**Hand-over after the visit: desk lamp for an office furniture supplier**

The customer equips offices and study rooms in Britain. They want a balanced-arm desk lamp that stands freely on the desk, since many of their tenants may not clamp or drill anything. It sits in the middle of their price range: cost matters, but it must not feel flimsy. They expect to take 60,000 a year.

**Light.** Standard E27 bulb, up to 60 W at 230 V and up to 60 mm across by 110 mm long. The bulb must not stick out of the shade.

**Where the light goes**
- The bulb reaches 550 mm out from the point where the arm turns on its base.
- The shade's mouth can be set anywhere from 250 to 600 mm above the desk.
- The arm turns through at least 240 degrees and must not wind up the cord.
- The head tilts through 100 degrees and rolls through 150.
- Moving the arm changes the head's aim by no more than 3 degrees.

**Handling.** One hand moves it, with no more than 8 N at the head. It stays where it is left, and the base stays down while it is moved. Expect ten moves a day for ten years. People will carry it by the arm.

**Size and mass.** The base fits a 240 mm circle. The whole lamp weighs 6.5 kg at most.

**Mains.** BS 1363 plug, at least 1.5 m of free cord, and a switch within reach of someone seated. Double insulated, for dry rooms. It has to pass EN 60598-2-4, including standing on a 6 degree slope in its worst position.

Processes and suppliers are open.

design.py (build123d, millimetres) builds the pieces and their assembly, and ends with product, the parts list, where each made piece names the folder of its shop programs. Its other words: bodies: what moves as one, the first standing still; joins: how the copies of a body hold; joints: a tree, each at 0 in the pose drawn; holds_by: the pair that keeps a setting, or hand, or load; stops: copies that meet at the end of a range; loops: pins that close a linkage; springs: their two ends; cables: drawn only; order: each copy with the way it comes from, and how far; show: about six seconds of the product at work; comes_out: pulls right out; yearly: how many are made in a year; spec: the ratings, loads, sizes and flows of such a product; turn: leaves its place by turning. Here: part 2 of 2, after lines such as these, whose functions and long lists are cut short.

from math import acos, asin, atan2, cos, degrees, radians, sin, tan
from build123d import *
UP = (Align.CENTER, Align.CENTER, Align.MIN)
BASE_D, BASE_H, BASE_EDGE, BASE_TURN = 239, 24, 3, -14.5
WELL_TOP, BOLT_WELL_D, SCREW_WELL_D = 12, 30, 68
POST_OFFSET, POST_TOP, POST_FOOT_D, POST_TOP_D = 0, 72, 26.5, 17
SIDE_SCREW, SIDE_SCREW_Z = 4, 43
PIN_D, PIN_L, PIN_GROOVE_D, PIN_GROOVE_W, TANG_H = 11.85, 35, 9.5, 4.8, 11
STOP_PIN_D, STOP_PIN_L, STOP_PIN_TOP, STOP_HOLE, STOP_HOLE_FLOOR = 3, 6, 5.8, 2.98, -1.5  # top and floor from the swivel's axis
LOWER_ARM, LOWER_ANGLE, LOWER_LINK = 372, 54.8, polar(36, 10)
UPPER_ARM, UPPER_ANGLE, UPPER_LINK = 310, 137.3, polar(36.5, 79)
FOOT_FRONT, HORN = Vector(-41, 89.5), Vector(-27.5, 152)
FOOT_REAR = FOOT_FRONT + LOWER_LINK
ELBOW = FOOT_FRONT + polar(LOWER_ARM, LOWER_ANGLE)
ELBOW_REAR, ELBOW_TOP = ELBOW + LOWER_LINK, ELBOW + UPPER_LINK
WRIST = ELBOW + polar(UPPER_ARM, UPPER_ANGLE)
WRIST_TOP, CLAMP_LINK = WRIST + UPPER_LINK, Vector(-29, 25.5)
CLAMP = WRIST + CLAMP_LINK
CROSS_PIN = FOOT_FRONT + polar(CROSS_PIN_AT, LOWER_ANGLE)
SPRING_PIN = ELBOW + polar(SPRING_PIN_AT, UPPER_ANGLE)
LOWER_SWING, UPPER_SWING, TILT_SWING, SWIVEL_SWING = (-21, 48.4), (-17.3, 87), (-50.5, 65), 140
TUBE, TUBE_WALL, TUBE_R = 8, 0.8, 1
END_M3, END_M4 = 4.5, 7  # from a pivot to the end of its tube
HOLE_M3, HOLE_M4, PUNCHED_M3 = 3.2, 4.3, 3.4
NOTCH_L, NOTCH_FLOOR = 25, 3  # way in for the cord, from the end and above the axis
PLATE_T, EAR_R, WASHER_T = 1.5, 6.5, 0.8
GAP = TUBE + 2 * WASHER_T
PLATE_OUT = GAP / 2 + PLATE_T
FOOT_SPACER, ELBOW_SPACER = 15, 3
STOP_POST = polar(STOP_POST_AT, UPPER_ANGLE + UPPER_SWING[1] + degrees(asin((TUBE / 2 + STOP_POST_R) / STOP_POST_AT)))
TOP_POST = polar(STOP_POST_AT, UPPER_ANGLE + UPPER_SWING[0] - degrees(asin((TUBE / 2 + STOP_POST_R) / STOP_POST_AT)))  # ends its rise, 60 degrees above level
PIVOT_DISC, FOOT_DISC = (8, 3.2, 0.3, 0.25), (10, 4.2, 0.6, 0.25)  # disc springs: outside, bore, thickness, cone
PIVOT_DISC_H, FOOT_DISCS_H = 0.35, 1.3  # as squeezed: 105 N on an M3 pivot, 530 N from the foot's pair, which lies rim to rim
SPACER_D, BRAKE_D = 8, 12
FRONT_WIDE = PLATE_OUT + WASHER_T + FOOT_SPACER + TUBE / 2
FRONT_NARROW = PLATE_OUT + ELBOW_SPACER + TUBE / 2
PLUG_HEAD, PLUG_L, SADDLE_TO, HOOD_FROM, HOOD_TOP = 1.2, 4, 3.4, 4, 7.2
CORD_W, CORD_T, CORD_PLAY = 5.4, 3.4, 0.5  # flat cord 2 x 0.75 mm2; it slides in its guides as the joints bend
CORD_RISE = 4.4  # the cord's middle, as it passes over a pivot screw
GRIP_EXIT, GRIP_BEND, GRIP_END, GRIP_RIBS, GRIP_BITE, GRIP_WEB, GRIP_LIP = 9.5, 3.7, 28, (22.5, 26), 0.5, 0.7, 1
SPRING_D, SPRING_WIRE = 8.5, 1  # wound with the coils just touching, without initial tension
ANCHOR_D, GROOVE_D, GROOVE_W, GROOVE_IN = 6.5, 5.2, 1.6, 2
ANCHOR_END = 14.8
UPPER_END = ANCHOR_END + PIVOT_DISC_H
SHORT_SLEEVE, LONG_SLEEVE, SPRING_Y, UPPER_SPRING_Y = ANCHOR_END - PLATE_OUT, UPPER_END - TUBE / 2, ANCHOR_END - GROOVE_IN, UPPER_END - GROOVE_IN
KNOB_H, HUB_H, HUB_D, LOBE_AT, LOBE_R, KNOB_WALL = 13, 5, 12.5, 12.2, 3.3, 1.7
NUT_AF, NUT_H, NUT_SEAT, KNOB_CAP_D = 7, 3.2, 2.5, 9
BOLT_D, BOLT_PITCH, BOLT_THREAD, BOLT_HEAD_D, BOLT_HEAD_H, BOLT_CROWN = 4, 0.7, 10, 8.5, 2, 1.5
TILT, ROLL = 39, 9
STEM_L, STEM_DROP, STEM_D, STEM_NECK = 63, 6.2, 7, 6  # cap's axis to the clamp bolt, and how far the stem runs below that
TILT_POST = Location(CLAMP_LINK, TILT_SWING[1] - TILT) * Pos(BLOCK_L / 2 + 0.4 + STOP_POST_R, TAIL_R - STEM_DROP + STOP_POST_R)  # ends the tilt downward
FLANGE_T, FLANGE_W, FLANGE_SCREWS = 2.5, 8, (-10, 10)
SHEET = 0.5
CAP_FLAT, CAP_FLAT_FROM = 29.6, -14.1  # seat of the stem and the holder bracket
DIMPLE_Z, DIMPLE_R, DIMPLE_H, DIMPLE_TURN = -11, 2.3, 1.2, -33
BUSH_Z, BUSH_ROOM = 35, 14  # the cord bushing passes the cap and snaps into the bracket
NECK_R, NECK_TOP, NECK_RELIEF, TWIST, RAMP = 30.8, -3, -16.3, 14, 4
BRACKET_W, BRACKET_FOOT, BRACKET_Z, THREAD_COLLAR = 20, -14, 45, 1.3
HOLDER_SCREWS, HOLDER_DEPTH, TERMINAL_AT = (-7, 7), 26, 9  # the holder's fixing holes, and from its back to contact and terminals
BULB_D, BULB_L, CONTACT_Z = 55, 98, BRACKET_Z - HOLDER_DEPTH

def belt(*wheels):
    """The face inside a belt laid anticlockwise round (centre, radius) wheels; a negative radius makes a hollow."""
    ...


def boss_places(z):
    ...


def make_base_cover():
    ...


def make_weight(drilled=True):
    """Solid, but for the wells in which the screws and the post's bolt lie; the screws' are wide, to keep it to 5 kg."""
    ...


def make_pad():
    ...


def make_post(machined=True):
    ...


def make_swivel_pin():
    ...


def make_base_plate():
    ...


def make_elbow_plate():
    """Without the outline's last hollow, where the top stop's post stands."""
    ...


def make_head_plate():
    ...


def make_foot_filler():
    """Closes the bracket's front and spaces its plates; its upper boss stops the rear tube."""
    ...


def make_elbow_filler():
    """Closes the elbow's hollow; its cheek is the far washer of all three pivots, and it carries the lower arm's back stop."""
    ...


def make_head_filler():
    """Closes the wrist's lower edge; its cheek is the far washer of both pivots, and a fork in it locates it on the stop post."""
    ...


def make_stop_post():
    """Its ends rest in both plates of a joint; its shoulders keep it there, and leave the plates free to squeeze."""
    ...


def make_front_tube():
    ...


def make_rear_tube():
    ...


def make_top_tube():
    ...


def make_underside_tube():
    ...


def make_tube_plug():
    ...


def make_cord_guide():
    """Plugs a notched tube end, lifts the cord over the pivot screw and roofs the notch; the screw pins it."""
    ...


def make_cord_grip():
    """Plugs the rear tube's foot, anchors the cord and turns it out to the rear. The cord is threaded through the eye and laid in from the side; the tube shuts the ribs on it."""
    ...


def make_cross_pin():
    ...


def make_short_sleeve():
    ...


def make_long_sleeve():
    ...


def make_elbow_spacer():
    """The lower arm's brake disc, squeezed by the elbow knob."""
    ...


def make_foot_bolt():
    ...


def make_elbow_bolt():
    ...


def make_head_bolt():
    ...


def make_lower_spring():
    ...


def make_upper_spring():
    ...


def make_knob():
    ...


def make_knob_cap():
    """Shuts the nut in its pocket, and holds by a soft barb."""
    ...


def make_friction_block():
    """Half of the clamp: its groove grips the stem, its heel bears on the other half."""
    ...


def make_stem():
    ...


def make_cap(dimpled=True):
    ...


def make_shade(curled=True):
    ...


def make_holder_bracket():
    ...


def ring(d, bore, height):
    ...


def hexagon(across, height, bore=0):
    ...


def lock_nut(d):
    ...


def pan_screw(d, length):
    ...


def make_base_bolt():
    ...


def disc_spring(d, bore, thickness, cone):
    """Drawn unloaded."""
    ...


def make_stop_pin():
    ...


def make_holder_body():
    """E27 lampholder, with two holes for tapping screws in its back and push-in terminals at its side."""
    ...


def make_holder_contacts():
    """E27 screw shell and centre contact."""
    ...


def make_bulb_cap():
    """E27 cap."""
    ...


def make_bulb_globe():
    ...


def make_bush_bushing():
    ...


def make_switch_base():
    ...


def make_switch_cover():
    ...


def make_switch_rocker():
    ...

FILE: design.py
def make_mains_plug():  # BS 1363, lying on its back; the third pin only opens the socket's shutters
    with BuildPart() as plug:
        with BuildSketch():
            add(belt(((-17, -14), 7.5), ((17, -14), 7.5), ((17, -3), 7.5), ((0, 15), 11), ((-17, -3), 7.5)))
        extrude(amount=20)
        fillet(plug.edges().group_by(Axis.Z)[0], 4)
        with Locations((-11.1, -8, 20), (11.1, -8, 20)):
            Box(6.35, 4, 17.7, align=UP)
        with Locations((0, 14.2, 20)):
            Box(4, 8, 22.7, align=UP)
        with Locations((0, -21, 8.75)):
            Cylinder(4.5, 12, rotation=(90, 0, 0), align=UP)
    return plug.part


# Places
def xyz(point, y=0):
    return [point.X, y, point.Y]


def near(point, y, angle=0):
    """On the cross axis through a point, y toward the viewer and facing that way."""
    return Pos(*xyz(point, -y)) * Rot(90, 0, 0) * Rot(0, 0, angle)


def far(point, y, angle=0):
    return near(point, -y, angle) * Rot(180, 0, 0)

def both(point, y, angle=0):
    return [near(point, y, angle), far(point, y, angle)]


def hooked(a, b):
    """A spring whose loops lie in the grooves at a and b."""
    way = (Vector(b) - Vector(a)).normalized()
    return Plane(Vector(a) - way * (GROOVE_D + SPRING_WIRE) / 2, way.cross(Vector(0, 1, 0)), way).location


def spot(place, *point):
    return list((place * Pos(*point)).position)


def way(place, *direction):
    return list(Vector(spot(place, *direction)) - place.position)


BASE = Rot(0, 0, BASE_TURN) * Pos(-POST_OFFSET, 0, 0)
POST = Rot(0, 0, BASE_TURN)
FRONTS = both(FOOT_FRONT, 0, LOWER_ANGLE)
REAR = near(ELBOW_REAR, 0, LOWER_ANGLE + 180)
UNDER = near(ELBOW, 0, UPPER_ANGLE)
TOP = near(WRIST_TOP, 0, UPPER_ANGLE + 180)
GUIDES = [end for tube, length in ((TOP, UPPER_ARM), (REAR, LOWER_ARM)) for end in (tube, tube * Pos(length, 0, 0) * Rot(0, 180, 0))]
PLUGS = [tube * end for tube, length, low, high in [(f, LOWER_ARM, FRONT_WIDE, FRONT_NARROW) for f in FRONTS] + [(UNDER, UPPER_ARM, 0, 0)]
         for end in (Location((-END_M4, 0, low), (0, -90, 0)), Location((length + END_M4, 0, high), (0, 90, 0)))]
BLOCK = near(CLAMP, 0, -TILT)
HEAD = Pos(*xyz(CLAMP)) * Rot(0, TILT, 0) * Pos(-STEM_L, 0, -STEM_DROP) * Rot(-ROLL, 0, 0)
HOLDER = HEAD * Pos(0, 0, BRACKET_Z) * Rot(180, 0, 0)
BULB = HEAD * Pos(0, 0, CONTACT_Z) * Rot(180, 0, 0)
KNOBS = [near(ELBOW, FRONT_NARROW + TUBE / 2 + WASHER_T, 66), near(CLAMP, PLATE_OUT + WASHER_T, 98)]
PIVOTS, ANCHORS = [FOOT_REAR, ELBOW_REAR, WRIST, WRIST_TOP], [(HORN, ANCHOR_END), (SPRING_PIN, UPPER_END), (ELBOW_TOP, UPPER_END)]
FOOT_OUT = FRONT_WIDE + TUBE / 2
LOWER_HOOKS = [(xyz(HORN, s * SPRING_Y), xyz(CROSS_PIN, s * SPRING_Y)) for s in (-1, 1)]
UPPER_HOOKS = [(xyz(ELBOW_TOP, s * UPPER_SPRING_Y), xyz(SPRING_PIN, s * UPPER_SPRING_Y)) for s in (-1, 1)]
SWITCH = BASE * Rot(0, 0, 60) * Pos(BASE_D / 2 + 13, 0, 0) * Rot(0, 0, 90)
MAINS = BASE * Rot(0, 0, 98) * Pos(BASE_D / 2 + 25.5, 0, 0)

if __name__ == "__main__":
    base_plate, elbow_plate, head_plate, front_tube, guide, plug = make_base_plate(), make_elbow_plate(), make_head_plate(), make_front_tube(), make_cord_guide(), make_tube_plug()
    short_sleeve, long_sleeve, lower_spring, upper_spring = make_short_sleeve(), make_long_sleeve(), make_lower_spring(), make_upper_spring()
    knob, knob_cap, block, stop_post = make_knob(), make_knob_cap(), make_friction_block(), make_stop_post()
    washer3, washer4, nut3, pivot_screw = ring(9, 3.2, WASHER_T), ring(9, 4.3, WASHER_T), lock_nut(3), pan_screw(3, 18)
    pivot_disc, foot_disc = disc_spring(*PIVOT_DISC), disc_spring(*FOOT_DISC)
    assembly = Compound(children=[
        BASE * make_weight(),  # Weight-1
        BASE * make_base_cover(),  # Base cover-1
        BASE * make_pad(),  # Pad-1
        *[BASE * p * ring(11, 3.7, WASHER_T) for p in boss_places(WELL_TOP - WASHER_T)],  # Cover washer
        *[BASE * p * Rot(180, 0, 0) * pan_screw(2.9, 9.5) for p in boss_places(WELL_TOP - WASHER_T)],  # Cover screw
        POST * make_post(),  # Post-1
        Pos(0, 0, WELL_TOP) * Rot(180, 0, 0) * make_base_bolt(),  # Base bolt, thread lock-1
        POST * Location((PIN_GROOVE_D / 2 + 8, 0, SIDE_SCREW_Z), (0, 90, 0)) * pan_screw(SIDE_SCREW, 8),  # Side screw, thread lock-1
        Pos(0, 0, POST_TOP) * make_swivel_pin(),  # Swivel pin-1
        Location((-STOP_PIN_TOP, 0, SIDE_SCREW_Z), (0, 90, 0)) * make_stop_pin(),  # Stop pin-1
        *[near(Vector(), y) * base_plate for y in (GAP / 2, -PLATE_OUT)],  # Base plate
        *[near(ELBOW, y) * elbow_plate for y in (GAP / 2, -PLATE_OUT)],  # Elbow plate
        *[near(WRIST, y) * head_plate for y in (GAP / 2, -PLATE_OUT)],  # Head plate
        near(Vector(), -GAP / 2) * make_foot_filler(),  # Foot filler-1
        near(ELBOW, -GAP / 2) * make_elbow_filler(),  # Elbow filler-1
        near(WRIST, -GAP / 2) * make_head_filler(),  # Head filler-1
        *[near(p, 0) * stop_post for p in (ELBOW + STOP_POST, WRIST + TILT_POST.position, ELBOW + TOP_POST)],  # Stop post
        *[p * front_tube for p in FRONTS],  # Front tube
        REAR * make_rear_tube(),  # Rear tube-1
        UNDER * make_underside_tube(),  # Underside tube-1
        TOP * make_top_tube(),  # Top tube-1
        *[p * guide for p in GUIDES[:3]],  # Cord guide
        GUIDES[3] * make_cord_grip(),  # Cord grip-1
        *[p * plug for p in PLUGS],  # Tube plug
        near(CROSS_PIN, 0) * make_cross_pin(),  # Cross pin-1
        *[near(p, PLATE_OUT + (p != FOOT_REAR) * PIVOT_DISC_H) * pivot_screw for p in PIVOTS],  # Pivot screw
        *[far(p, PLATE_OUT) * nut3 for p in PIVOTS],  # Pivot nut
        *[p * pivot_disc for p in [near(q, PLATE_OUT) for q in PIVOTS[1:]] + both(ELBOW_TOP, PLATE_OUT)],  # Pivot disc spring
        *[near(p, TUBE / 2) * washer3 for p in (*PIVOTS[1:], ELBOW_TOP)],  # Small washer
        *[p * washer4 for p in (*both(FOOT_FRONT, PLATE_OUT), near(ELBOW, TUBE / 2))],  # Large washer
        far(FOOT_FRONT, FOOT_OUT) * make_foot_bolt(),  # Foot bolt-1
        near(FOOT_FRONT, FOOT_OUT) * washer4,  # Foot washer-1
        *[near(FOOT_FRONT, FOOT_OUT + WASHER_T + FOOT_DISCS_H / 2) * Rot(a, 0, 0) * foot_disc for a in (180, 0)],  # Foot disc spring
        near(FOOT_FRONT, FOOT_OUT + WASHER_T + FOOT_DISCS_H) * lock_nut(4),  # Foot nut-1
        *[p * ring(SPACER_D, HOLE_M4, FOOT_SPACER) for p in both(FOOT_FRONT, PLATE_OUT + WASHER_T)],  # Foot spacer
        *[p * make_elbow_spacer() for p in both(ELBOW, PLATE_OUT)],  # Elbow spacer
        *[p * short_sleeve for p in both(HORN, PLATE_OUT) + both(ELBOW_TOP, PLATE_OUT + PIVOT_DISC_H)],  # Short sleeve
        *[p * long_sleeve for p in both(SPRING_PIN, TUBE / 2)],  # Long sleeve
        *[near(*p) * pan_screw(3, 35) for p in ANCHORS],  # Anchor screw
        *[far(*p) * nut3 for p in ANCHORS],  # Anchor nut
        *[hooked(*ends) * lower_spring for ends in LOWER_HOOKS],  # Lower spring
        *[hooked(*ends) * upper_spring for ends in UPPER_HOOKS],  # Upper spring
        far(ELBOW, FRONT_NARROW + TUBE / 2) * make_elbow_bolt(),  # Elbow bolt-1
        far(CLAMP, PLATE_OUT) * make_head_bolt(),  # Head bolt-1
        *[p * Pos(0, 0, -WASHER_T) * washer4 for p in KNOBS],  # Knob washer
        *[p * knob for p in KNOBS],  # Knob
        *[p * Pos(0, 0, NUT_SEAT) * hexagon(NUT_AF, NUT_H, BOLT_D) for p in KNOBS],  # Knob nut
        *[p * Pos(0, 0, KNOB_H) * knob_cap for p in KNOBS],  # Knob cap
        *[BLOCK * Rot(0, a, 0) * block for a in (0, 180)],  # Friction block
        HEAD * make_stem(),  # Stem-1
        HEAD * make_cap(),  # Cap-1
        HEAD * Rot(0, 0, DIMPLE_TURN) * make_shade(),  # Shade-1
        HEAD * make_holder_bracket(),  # Holder bracket-1
        *[HEAD * Location((CAP_FLAT + FLANGE_T, 0, z), (0, 90, 0)) * pan_screw(3, 8) for z in FLANGE_SCREWS],  # Stem screw, thread lock
        HEAD * Plane.YZ.offset(CAP_FLAT - SHEET).location * Pos(0, BUSH_Z) * make_bush_bushing(),  # Cord bushing-1

        *[HEAD * Pos(x, 0, BRACKET_Z + PLATE_T) * pan_screw(2.9, 9.5) for x in HOLDER_SCREWS],  # Holder screw
        HOLDER * make_holder_body(),  # Holder body-1
        HOLDER * make_holder_contacts(),  # Holder contacts-1
        BULB * make_bulb_cap(),  # Bulb cap-1
        BULB * make_bulb_globe(),  # Bulb globe-1
        SWITCH * make_switch_base(),  # Switch base-1
        SWITCH * make_switch_cover(),  # Switch cover-1
        SWITCH * make_switch_rocker(),  # Switch rocker-1
        MAINS * make_mains_plug(),  # Mains plug-1
    ])

SILVER, SILVER_GREY = "silver paint", "#b4b6b8 plastic"


def made(name, material, finish, **more):
    return {name: {"folder": name.lower().replace(" ", "_"), "material": material, "finish": finish, **more}}


def bought(name, material, finish, grams, *threads):
    return {"bought": name, "material": material, "finish": finish, "grams": grams,
            "threads": [{"male": male, "d": d, "pitch": pitch, "from": [0, 0, a], "to": [0, 0, b]} for male, d, pitch, a, b in threads]}


STEEL = "cold-heading steel C10C"
BASE_SCREW, POST_SCREW, STEM_SCREW = "Base bolt, thread lock", "Side screw, thread lock", "Stem screw, thread lock"
CORD_SWITCH, E27_HOLDER, E27_BULB = "in-line cord switch, 2 A 250 V, single-pole, flat cord", "lamp holder E27, two rear holes for ST2.9 screws, push-in terminals, 250 V, 4 A, T210", "opal lamp bulb A55 E27, 60 W, 230 V"
pieces = {
    **made("Weight", "cast iron", "black paint"), **made("Base cover", "ABS", SILVER), **made("Pad", "felt", "black felt"),
    **made("Post", "zinc", SILVER), **made("Swivel pin", STEEL, SILVER),
    **made("Base plate", "steel DC01", SILVER), **made("Elbow plate", "steel DC01", SILVER), **made("Head plate", "steel DC01", SILVER),
    **made("Front tube", "mild steel S235", SILVER), **made("Rear tube", "mild steel S235", SILVER),
    **made("Underside tube", "mild steel S235", SILVER), **made("Top tube", "mild steel S235", SILVER),
    **made("Foot filler", "PA6", SILVER_GREY), **made("Elbow filler", "PA6", SILVER_GREY), **made("Head filler", "PA6", SILVER_GREY),
    **made("Cord guide", "PA6", "black plastic"), **made("Cord grip", "PA6", "black plastic"), **made("Tube plug", "TPE", "black plastic"),
    **made("Cross pin", STEEL, "nickel"), **made("Stop post", STEEL, "nickel"), **made("Short sleeve", STEEL, "nickel"), **made("Long sleeve", STEEL, "nickel"),
    **made("Elbow spacer", "PA6", "grey plastic"),
    **made("Foot bolt", STEEL, "zinc steel"), **made("Elbow bolt", STEEL, "zinc steel"), **made("Head bolt", STEEL, "zinc steel"),
    **made("Lower spring", "spring steel", "nickel"), **made("Upper spring", "spring steel", "nickel"),
    **made("Knob", "PA6-GF30", "black plastic"), **made("Knob cap", "TPE", "#9c3a30 plastic"),
    **made("Friction block", "zinc", "nickel"), **made("Stem", "zinc", "chrome"),
    **made("Cap", "steel DC01", SILVER), **made("Shade", "steel DC01", SILVER, inside="white paint"), **made("Holder bracket", "steel DC01", "zinc steel"),
    "Cover screw": {"bought": "TAPPING 2.9x9.5"}, "Holder screw": {"bought": "TAPPING 2.9x9.5"}, POST_SCREW: {"bought": "ISO7045 M4x8"}, STEM_SCREW: {"bought": "ISO7045 M3x8"},
    "Pivot screw": {"bought": "ISO7045 M3x18"}, "Anchor screw": {"bought": "ISO7045 M3x35"},
    "Pivot nut": {"bought": "ISO10511 M3"}, "Anchor nut": {"bought": "ISO10511 M3"}, "Foot nut": {"bought": "ISO10511 M4"},
    "Knob nut": {"bought": "ISO4032 M4"}, "Knob washer": {"bought": "ISO7089 M4"}, "Foot washer": {"bought": "ISO7089 M4"},
    "Stop pin": {"bought": f"ISO2338 {STOP_PIN_D}x{STOP_PIN_L}"},

    "Pivot disc spring": {**bought("disc spring 8 x 3.2 x 0.3, 105 N", "spring steel 51CrV4", "zinc steel", 0.1), "flexible": True},  # keep the drag as the nylon settles
    "Foot disc spring": {**bought("disc spring 10 x 4.2 x 0.6, 500 N", "spring steel 51CrV4", "zinc steel", 0.3), "flexible": True},
    BASE_SCREW: bought("hex flange bolt M8 x 20, class 8.8, zinc plated, DIN 6921", "steel, class 8.8", "zinc steel", 17.1, (True, 8, 1.25, -2.5, -20)),
    "Cover washer": bought("large or penny washer ISO7093 M3.5, 11 x 0.8, zinc steel", "zinc steel", "zinc steel", 0.5),
    "Small washer": bought("plastic washer M3, 3.2 x 9 x 0.8, wide, nylon", "pa66", "white nylon", 0.05),
    "Large washer": bought("plastic washer M4, 4.3 x 9 x 0.8, nylon", "pa66", "white nylon", 0.05),
    "Foot spacer": bought("aluminium round spacer M4 x 15, plain, outside 8", "aluminium", "plain aluminium", 1.45),
    "Cord bushing": bought("strain relief bushing, hole 10 x 9, flat cord 5.4 x 3.4", "pa6", "black plastic", 1.04),
    "Holder body": bought(E27_HOLDER, "pet, glass-filled", "black plastic", 20),
    "Holder contacts": bought(E27_HOLDER, "brass", "brass", 8.5, (False, 26.7, 3.63, HOLDER_DEPTH + 22, HOLDER_DEPTH + 4)),
    "Bulb cap": bought(E27_BULB, "brass, nickel-plated", "nickel", 6, (True, 26.7, 3.63, 6, 23)),
    "Bulb globe": bought(E27_BULB, "glass", "opal white", 22),
    "Switch base": bought(CORD_SWITCH, "pc", "black plastic", 6.8), "Switch cover": bought(CORD_SWITCH, "pc", "black plastic", 4.2),
    "Switch rocker": bought(CORD_SWITCH, "pc", "black plastic", 1.4),
    "Mains plug": bought("mains plug BS 1363 with 3 A fuse, 250 V, moulded on 3 m of sheathed flat cord H03V2V2H2-F 2 x 0.75 mm2, 90 C, core ends in silicone-glass sleeves",
                         "pvc", "black plastic", 155),
}


def copies(name, *numbers):
    return [f"{name}-{n}" for n in numbers]


def put(names, source, travel):
    return {"put": names.split("; "), "from": list(source), "travel": travel}


def stack(*layers):
    """Steps along a cross axis: each layer is (its copy in front, its copy behind)."""
    return [put(name, side, 70) for layer in layers for name, side in zip(layer, (FRONT, BACK)) if name]


def hinge(name, on, moves, point, **more):
    return {"name": name, "type": "hinge", "on": on, "moves": moves, "at": xyz(point), "axis": FRONT, **more}


def cord(body, place, point, direction):
    return [body, spot(place, *point), way(place, *direction)]


def through_guide(body, guide):
    """Over the pivot screw, and down into the tube."""
    return [cord(body, guide, (1, CORD_RISE, 0), (1, 0, 0)), cord(body, guide, (NOTCH_L - END_M3, 0, 0), (1, 0, 0))]


def group(name, first, *steps):
    return {"group": name, "steps": [{"put": [first]}, *steps]}


FRONT, BACK, ABOVE, BELOW = [0, -1, 0], [0, 1, 0], [0, 0, 1], [0, 0, -1]
ROLL_SWING, SWIVEL_RANGE = (ROLL - 90, ROLL + 90), (BASE_TURN - SWIVEL_SWING, BASE_TURN + SWIVEL_SWING)
MOUTH, ALONG_STEM, HERE = way(HEAD, 0, 0, -1), way(HEAD, 1, 0, 0), Location()
product = {
    "name": "Balanced-arm desk lamp",
    "yearly": 60000,
    "pieces": pieces,
    "bodies": {  # each spring is listed with its arm, though it stretches between two bodies
        "base": ["Weight-1"],
        "bracket": ["Swivel pin-1", "Stop pin-1", "Foot filler-1", "Anchor screw-1", "Anchor nut-1", "Pivot screw-1", "Pivot nut-1", *copies("Base plate", 1, 2), *copies("Short sleeve", 1, 2)],
        "front tubes": ["Cross pin-1", "Foot bolt-1", "Foot washer-1", "Foot nut-1", "Elbow bolt-1", "Knob washer-1", *copies("Front tube", 1, 2),
                        *copies("Foot spacer", 1, 2), *copies("Elbow spacer", 1, 2), *copies("Large washer", 1, 2), *copies("Foot disc spring", 1, 2),
                        *copies("Tube plug", 1, 2, 3, 4), *copies("Lower spring", 1, 2)],
        "rear tube": ["Rear tube-1", "Cord guide-3", "Cord grip-1"],
        "elbow": ["Elbow filler-1", "Stop post-1", "Stop post-3", "Pivot screw-2", "Pivot nut-2", "Anchor screw-3", "Anchor nut-3", "Large washer-3", *copies("Elbow plate", 1, 2), *copies("Short sleeve", 3, 4),
                  *copies("Small washer", 1, 4), *copies("Pivot disc spring", 1, 4, 5)],
        "underside tube": ["Underside tube-1", "Anchor screw-2", "Anchor nut-2", *copies("Long sleeve", 1, 2), *copies("Tube plug", 5, 6), *copies("Upper spring", 1, 2)],
        "top tube": ["Top tube-1", *copies("Cord guide", 1, 2)],
        "wrist": ["Head filler-1", "Stop post-2", "Head bolt-1", "Knob washer-2", *copies("Head plate", 1, 2), *copies("Pivot screw", 3, 4), *copies("Pivot nut", 3, 4),
                  *copies("Small washer", 2, 3), *copies("Pivot disc spring", 2, 3)],
        "block": copies("Friction block", 1, 2),
        "head": ["Stem-1", "Cap-1", "Shade-1", "Holder bracket-1", "Cord bushing-1", "Holder body-1", "Holder contacts-1",
                 "Bulb cap-1", "Bulb globe-1", *copies("Holder screw", 1, 2), *copies(STEM_SCREW, 1, 2)],
        "elbow knob": ["Knob-1", "Knob nut-1", "Knob cap-1"],
        "head knob": ["Knob-2", "Knob nut-2", "Knob cap-2"],
        "rocker": ["Switch rocker-1"],
    },
    "joins": [
        *[[p, "Swivel pin-1", "weld"] for p in copies("Base plate", 1, 2)],  # projection welds on the tang's ridges
        ["Stop pin-1", "Swivel pin-1", "press"],
        ["Foot bolt-1", "Front tube-2", "press"], ["Elbow bolt-1", "Front tube-2", "press"], ["Head bolt-1", "Head plate-2", "press"],  # knurled necks, driven in
        ["Pad-1", "Weight-1", "glue"], ["Cord bushing-1", "Holder bracket-1", "snap"],
        ["Shade-1", "Cap-1", "snap"],  # a bayonet: three dimples click through their throats, and wedge on their ramps
        *[[f"Tube plug-{k + 1}", tube, "press"] for k, tube in enumerate(copies("Front tube", 1, 1, 2, 2) + copies("Underside tube", 1, 1))],
        *[[f"Knob cap-{n}", f"Knob-{n}", "press"] for n in (1, 2)],
    ],
    "joints": [
        {"name": "swivel", "type": "hinge", "on": "base", "moves": "bracket", "at": [0, 0, POST_TOP], "axis": ABOVE,
         "range": list(SWIVEL_RANGE), "holds_by": [f"{POST_SCREW}-1", "Swivel pin-1"]},  # the side screw is set to 0.2 N m, for 0.4 N m of drag
        hinge("lower arm", "bracket", "front tubes", FOOT_FRONT, range=list(LOWER_SWING), holds_by=["Large washer-1", "Base plate-1"]),
        hinge("rear tube", "bracket", "rear tube", FOOT_REAR),  # runs free, on the cord grip's sides
        hinge("elbow", "front tubes", "elbow", ELBOW, holds_by=["Elbow spacer-2", "Elbow plate-2"]),
        hinge("upper arm", "elbow", "underside tube", ELBOW, range=list(UPPER_SWING), holds_by=["Large washer-3", "Underside tube-1"]),
        hinge("top tube", "elbow", "top tube", ELBOW_TOP, holds_by=["Small washer-4", "Top tube-1"]),
        hinge("wrist", "underside tube", "wrist", WRIST, holds_by=["Small washer-2", "Underside tube-1"]),
        hinge("tilt", "wrist", "block", CLAMP, range=list(TILT_SWING), holds_by=["Head plate-1", "Friction block-1"]),
        {"name": "roll", "type": "hinge", "on": "block", "moves": "head", "at": spot(HEAD, STEM_L, 0, 0), "axis": ALONG_STEM,
         "range": list(ROLL_SWING), "holds_by": ["Friction block-1", "Stem-1"]},
        *[{**hinge(knob, on, knob, point), "type": "screw", "pitch": BOLT_PITCH, "range": [0, 8 * 360], "comes_out": True}
          for knob, on, point in (("elbow knob", "front tubes", ELBOW), ("head knob", "wrist", CLAMP))],
        {"name": "switch", "type": "hinge", "on": "base", "moves": "rocker", "at": spot(SWITCH, 0, 0, 14.3), "axis": way(SWITCH, 0, 1, 0), "range": [0, 16]},
    ],
    "stops": [{"joint": joint, "at": at, "between": pair.split("; ")} for joint, at, pair in (
        *[("swivel", end, f"Stop pin-1; {POST_SCREW}-1") for end in SWIVEL_RANGE],
        ("lower arm", LOWER_SWING[0], "Rear tube-1; Elbow filler-1"), ("lower arm", LOWER_SWING[1], "Rear tube-1; Foot filler-1"),
        ("upper arm", UPPER_SWING[0], "Underside tube-1; Stop post-3"), ("upper arm", UPPER_SWING[1], "Underside tube-1; Stop post-1"),
        ("tilt", TILT_SWING[0], "Stem-1; Head plate-2"), ("tilt", TILT_SWING[1], "Stem-1; Stop post-2"),
        ("roll", ROLL_SWING[0], "Stem-1; Friction block-1"), ("roll", ROLL_SWING[1], "Stem-1; Friction block-2"))],
    "loops": [{"between": ["rear tube", "elbow"], "at": xyz(ELBOW_REAR), "axis": FRONT}, {"between": ["top tube", "wrist"], "at": xyz(WRIST_TOP), "axis": FRONT}],
    "springs": [{"copy": f"{name}-{k + 1}", "from": [fixed, a], "to": [moving, b]}
                for name, fixed, moving, hooks in (("Lower spring", "bracket", "front tubes", LOWER_HOOKS), ("Upper spring", "elbow", "underside tube", UPPER_HOOKS))
                for k, (a, b) in enumerate(hooks)],
    # One sheathed two-core cord: fused plug, switch in the live core, up both arms, all-plastic holder; class II, so no earth.
    # It is anchored at the foot and in the cap. It is flat, and 1.8 m of it lie between base and plug; drawn round and short
    "cables": [
        {"d": CORD_T, "finish": "black rubber", "through": [cord("base", MAINS, (0, -33, 8.75), (0, -1, 0)), cord("base", SWITCH, (24, 0, 8.75), (-1, 0, 0))]},
        {"d": CORD_T, "finish": "black rubber", "through": [
            cord("head", HOLDER, (0, -9, TERMINAL_AT), (0, -1, 0)), cord("head", HOLDER, (7, -20, TERMINAL_AT), (1, 0, 0)), cord("head", HEAD, (15.5, 8, BUSH_Z), (0.2, -1, 0)),
            cord("head", HEAD, (CAP_FLAT - 9, 0, BUSH_Z), (1, 0, 0)), cord("head", HEAD, (CAP_FLAT + 6, 0, BUSH_Z), (1, 0, 0)),
            cord("head", HEAD, (41, -4, 62), (0, -0.2, 1)), cord("head", HEAD, (54, -11, 94), (1, 0, 0.1)), cord("wrist", near(WRIST_TOP, 0), (15, 34, 0), (-0.5, -1, 0)),
            *through_guide("top tube", GUIDES[0]), cord("top tube", GUIDES[1], (NOTCH_L - END_M3, 0, 0), (-1, 0, 0)), cord("top tube", GUIDES[1], (1, CORD_RISE, 0), (-1, 0, 0)),
            cord("elbow", near(ELBOW_TOP, 0), (22, 2, 0), (1, -0.4, 0)), cord("elbow", near(ELBOW_TOP, 0), (42, -18, 0), (0.2, -1, 0)),
            *through_guide("rear tube", GUIDES[2]), cord("rear tube", GUIDES[3], (GRIP_END, 0, 0), (-1, 0, 0)), cord("rear tube", GUIDES[3], (GRIP_EXIT + GRIP_BEND, 0, 0), (-1, 0, 0)),
            cord("rear tube", GUIDES[3], (GRIP_EXIT, GRIP_BEND, 0), (0, 1, 0)), cord("rear tube", GUIDES[3], (GRIP_EXIT, HOOD_TOP + 4, 0), (0, 1, 0)),
            cord("bracket", HERE, (19, 12, 80), (0.5, 0.3, -0.8)), cord("base", HERE, (57, 18, 38), (0.9, 0.3, -0.4)), cord("base", HERE, (115, 35, 30), (0.8, 0.2, -0.6)), cord("base", HERE, (119, 50, 10), (0, 0.9, -0.4)), cord("base", SWITCH, (-24, 0, 8.75), (1, 0, 0))]},
    ],
    "order": [
        {"put": ["Weight-1"]}, put("Post-1", ABOVE, 30), put(f"{BASE_SCREW}-1", BELOW, 35), put("Base cover-1", ABOVE, 80),
        put("Cover washer-1; Cover washer-2; Cover washer-3", BELOW, 20), put("Cover screw-1; Cover screw-2; Cover screw-3", BELOW, 25), put("Pad-1", BELOW, 10),
        # The cord's free end is fed from the foot upward, through each guide and tube in turn, before the guides are pushed home.
        *[group(name, tube, *[put(end, way(place, *out), 40) for end, place in ends]) for name, tube, out, ends in (
            ("rear", "Rear tube-1", (-1, 0, 0), zip(("Cord guide-3", "Cord grip-1"), GUIDES[2:])), ("top", "Top tube-1", (-1, 0, 0), zip(copies("Cord guide", 1, 2), GUIDES[:2])),
            ("near tube", "Front tube-1", (0, 0, 1), zip(copies("Tube plug", 1, 2), PLUGS[:2])), ("far tube", "Front tube-2", (0, 0, 1), zip(copies("Tube plug", 3, 4), PLUGS[2:4])),
            ("underside", "Underside tube-1", (0, 0, 1), zip(copies("Tube plug", 5, 6), PLUGS[4:])))],
        # It then passes cap and bracket and is wired to the holder; the split bushing closes round it last.
        group("head", "Cap-1",
              group("holder", "Holder bracket-1", put("Holder body-1; Holder contacts-1", MOUTH, 70), put("Holder screw-1; Holder screw-2", way(HEAD, 0, 0, 1), 15)),
              put("@holder", MOUTH, 90), put("Stem-1", ALONG_STEM, 20), put(f"{STEM_SCREW}-1; {STEM_SCREW}-2", ALONG_STEM, 55), put("Cord bushing-1", ALONG_STEM, 20)),
        # Each side of a joint is stacked on its own bolts, and the two sides are pushed together.
        group("near elbow", "Elbow plate-1", *stack(("Pivot disc spring-1",), ("Pivot screw-2", "Small washer-1"), ("Pivot disc spring-4",), ("Short sleeve-3",), ("Anchor screw-3", "Small washer-4"))),
        group("far side", "@far tube", put("Elbow bolt-1", BACK, 50), put("Foot bolt-1", BACK, 80),
              *[put(name, FRONT, 80) for name in ("Foot spacer-2", "Large washer-2", "Cross pin-1", "Elbow spacer-2", "Elbow plate-2", "Elbow filler-1", "Stop post-1", "Stop post-3", "@underside", "Large washer-3")]),
        group("near wrist", "Head plate-1", *stack(("Pivot disc spring-2",), ("Pivot screw-3", "Small washer-2"), ("Pivot disc spring-3",), ("Pivot screw-4", "Small washer-3"))),
        group("far wrist", "Head plate-2", put("Head bolt-1", BACK, 30), *stack(("Friction block-2",), ("Stop post-2",), ("Head filler-1",), ("@head",), ("Friction block-1",))),
        group("arm", "Swivel pin-1", *stack(copies("Base plate", 1, 2)), put("Stop pin-1", (-1, 0, 0), 15),
              put("Foot filler-1", (-1, 0, 0), 50), *stack(copies("Short sleeve", 1, 2), ("Anchor screw-1", "Anchor nut-1")),
              put("@rear", way(REAR, -1, 0, 0), 70), *stack(("Pivot screw-1", "Pivot nut-1"), ("@near elbow", "@top")), put("@far side", BACK, 90),
              *stack(("Large washer-1", "Pivot nut-2"), ("Foot spacer-1", "Pivot disc spring-5"), ("Elbow spacer-1", "Short sleeve-4"), ("@near tube", "Anchor nut-3"),
                     ("Foot washer-1",), ("Foot disc spring-1",), ("Foot disc spring-2",), ("Foot nut-1",), ("Knob washer-1",),
                     copies("Long sleeve", 1, 2), ("Anchor screw-2", "Anchor nut-2"), ("@near wrist", "@far wrist"), ("Knob washer-2", "Pivot nut-3; Pivot nut-4")),
              *[step for n in (1, 2) for step in (group(f"knob {n}", f"Knob-{n}", *stack((f"Knob nut-{n}",), (f"Knob cap-{n}",))), put(f"@knob {n}", FRONT, 20))],
              put("Lower spring-1; Lower spring-2", way(FRONTS[0], 0, 1, 0), 40), put("Upper spring-1", FRONT, 20), put("Upper spring-2", BACK, 20)),
        put("@arm", ABOVE, 45), put(f"{POST_SCREW}-1", way(POST, 1, 0, 0), 15),
        {**put("Shade-1", MOUTH, 30), "turn": {"at": spot(HEAD, 0, 0, 0), "axis": MOUTH, "angle": -TWIST}},
        put("Bulb cap-1; Bulb globe-1", MOUTH, 100),
        put("Switch base-1; Switch cover-1; Switch rocker-1", ABOVE, 30), put("Mains plug-1", ABOVE, 30),
    ],
    "show": [
        {"move": {"switch": 16}, "seconds": 0.3}, {"light": True, "seconds": 0.4},
        {"move": {"lower arm": 42, "upper arm": 35, "tilt": 15}, "seconds": 1.6}, {"move": {"swivel": 35, "roll": 40}, "seconds": 1.2},
        {"move": {"swivel": -25, "roll": -25, "tilt": -30}, "seconds": 1.3}, {"move": {"lower arm": 0, "upper arm": 0, "swivel": 0, "tilt": 0, "roll": 0}, "seconds": 1.4},
    ],
    "spec": {"volts": 230, "watts": 60, "ip": 20},
}
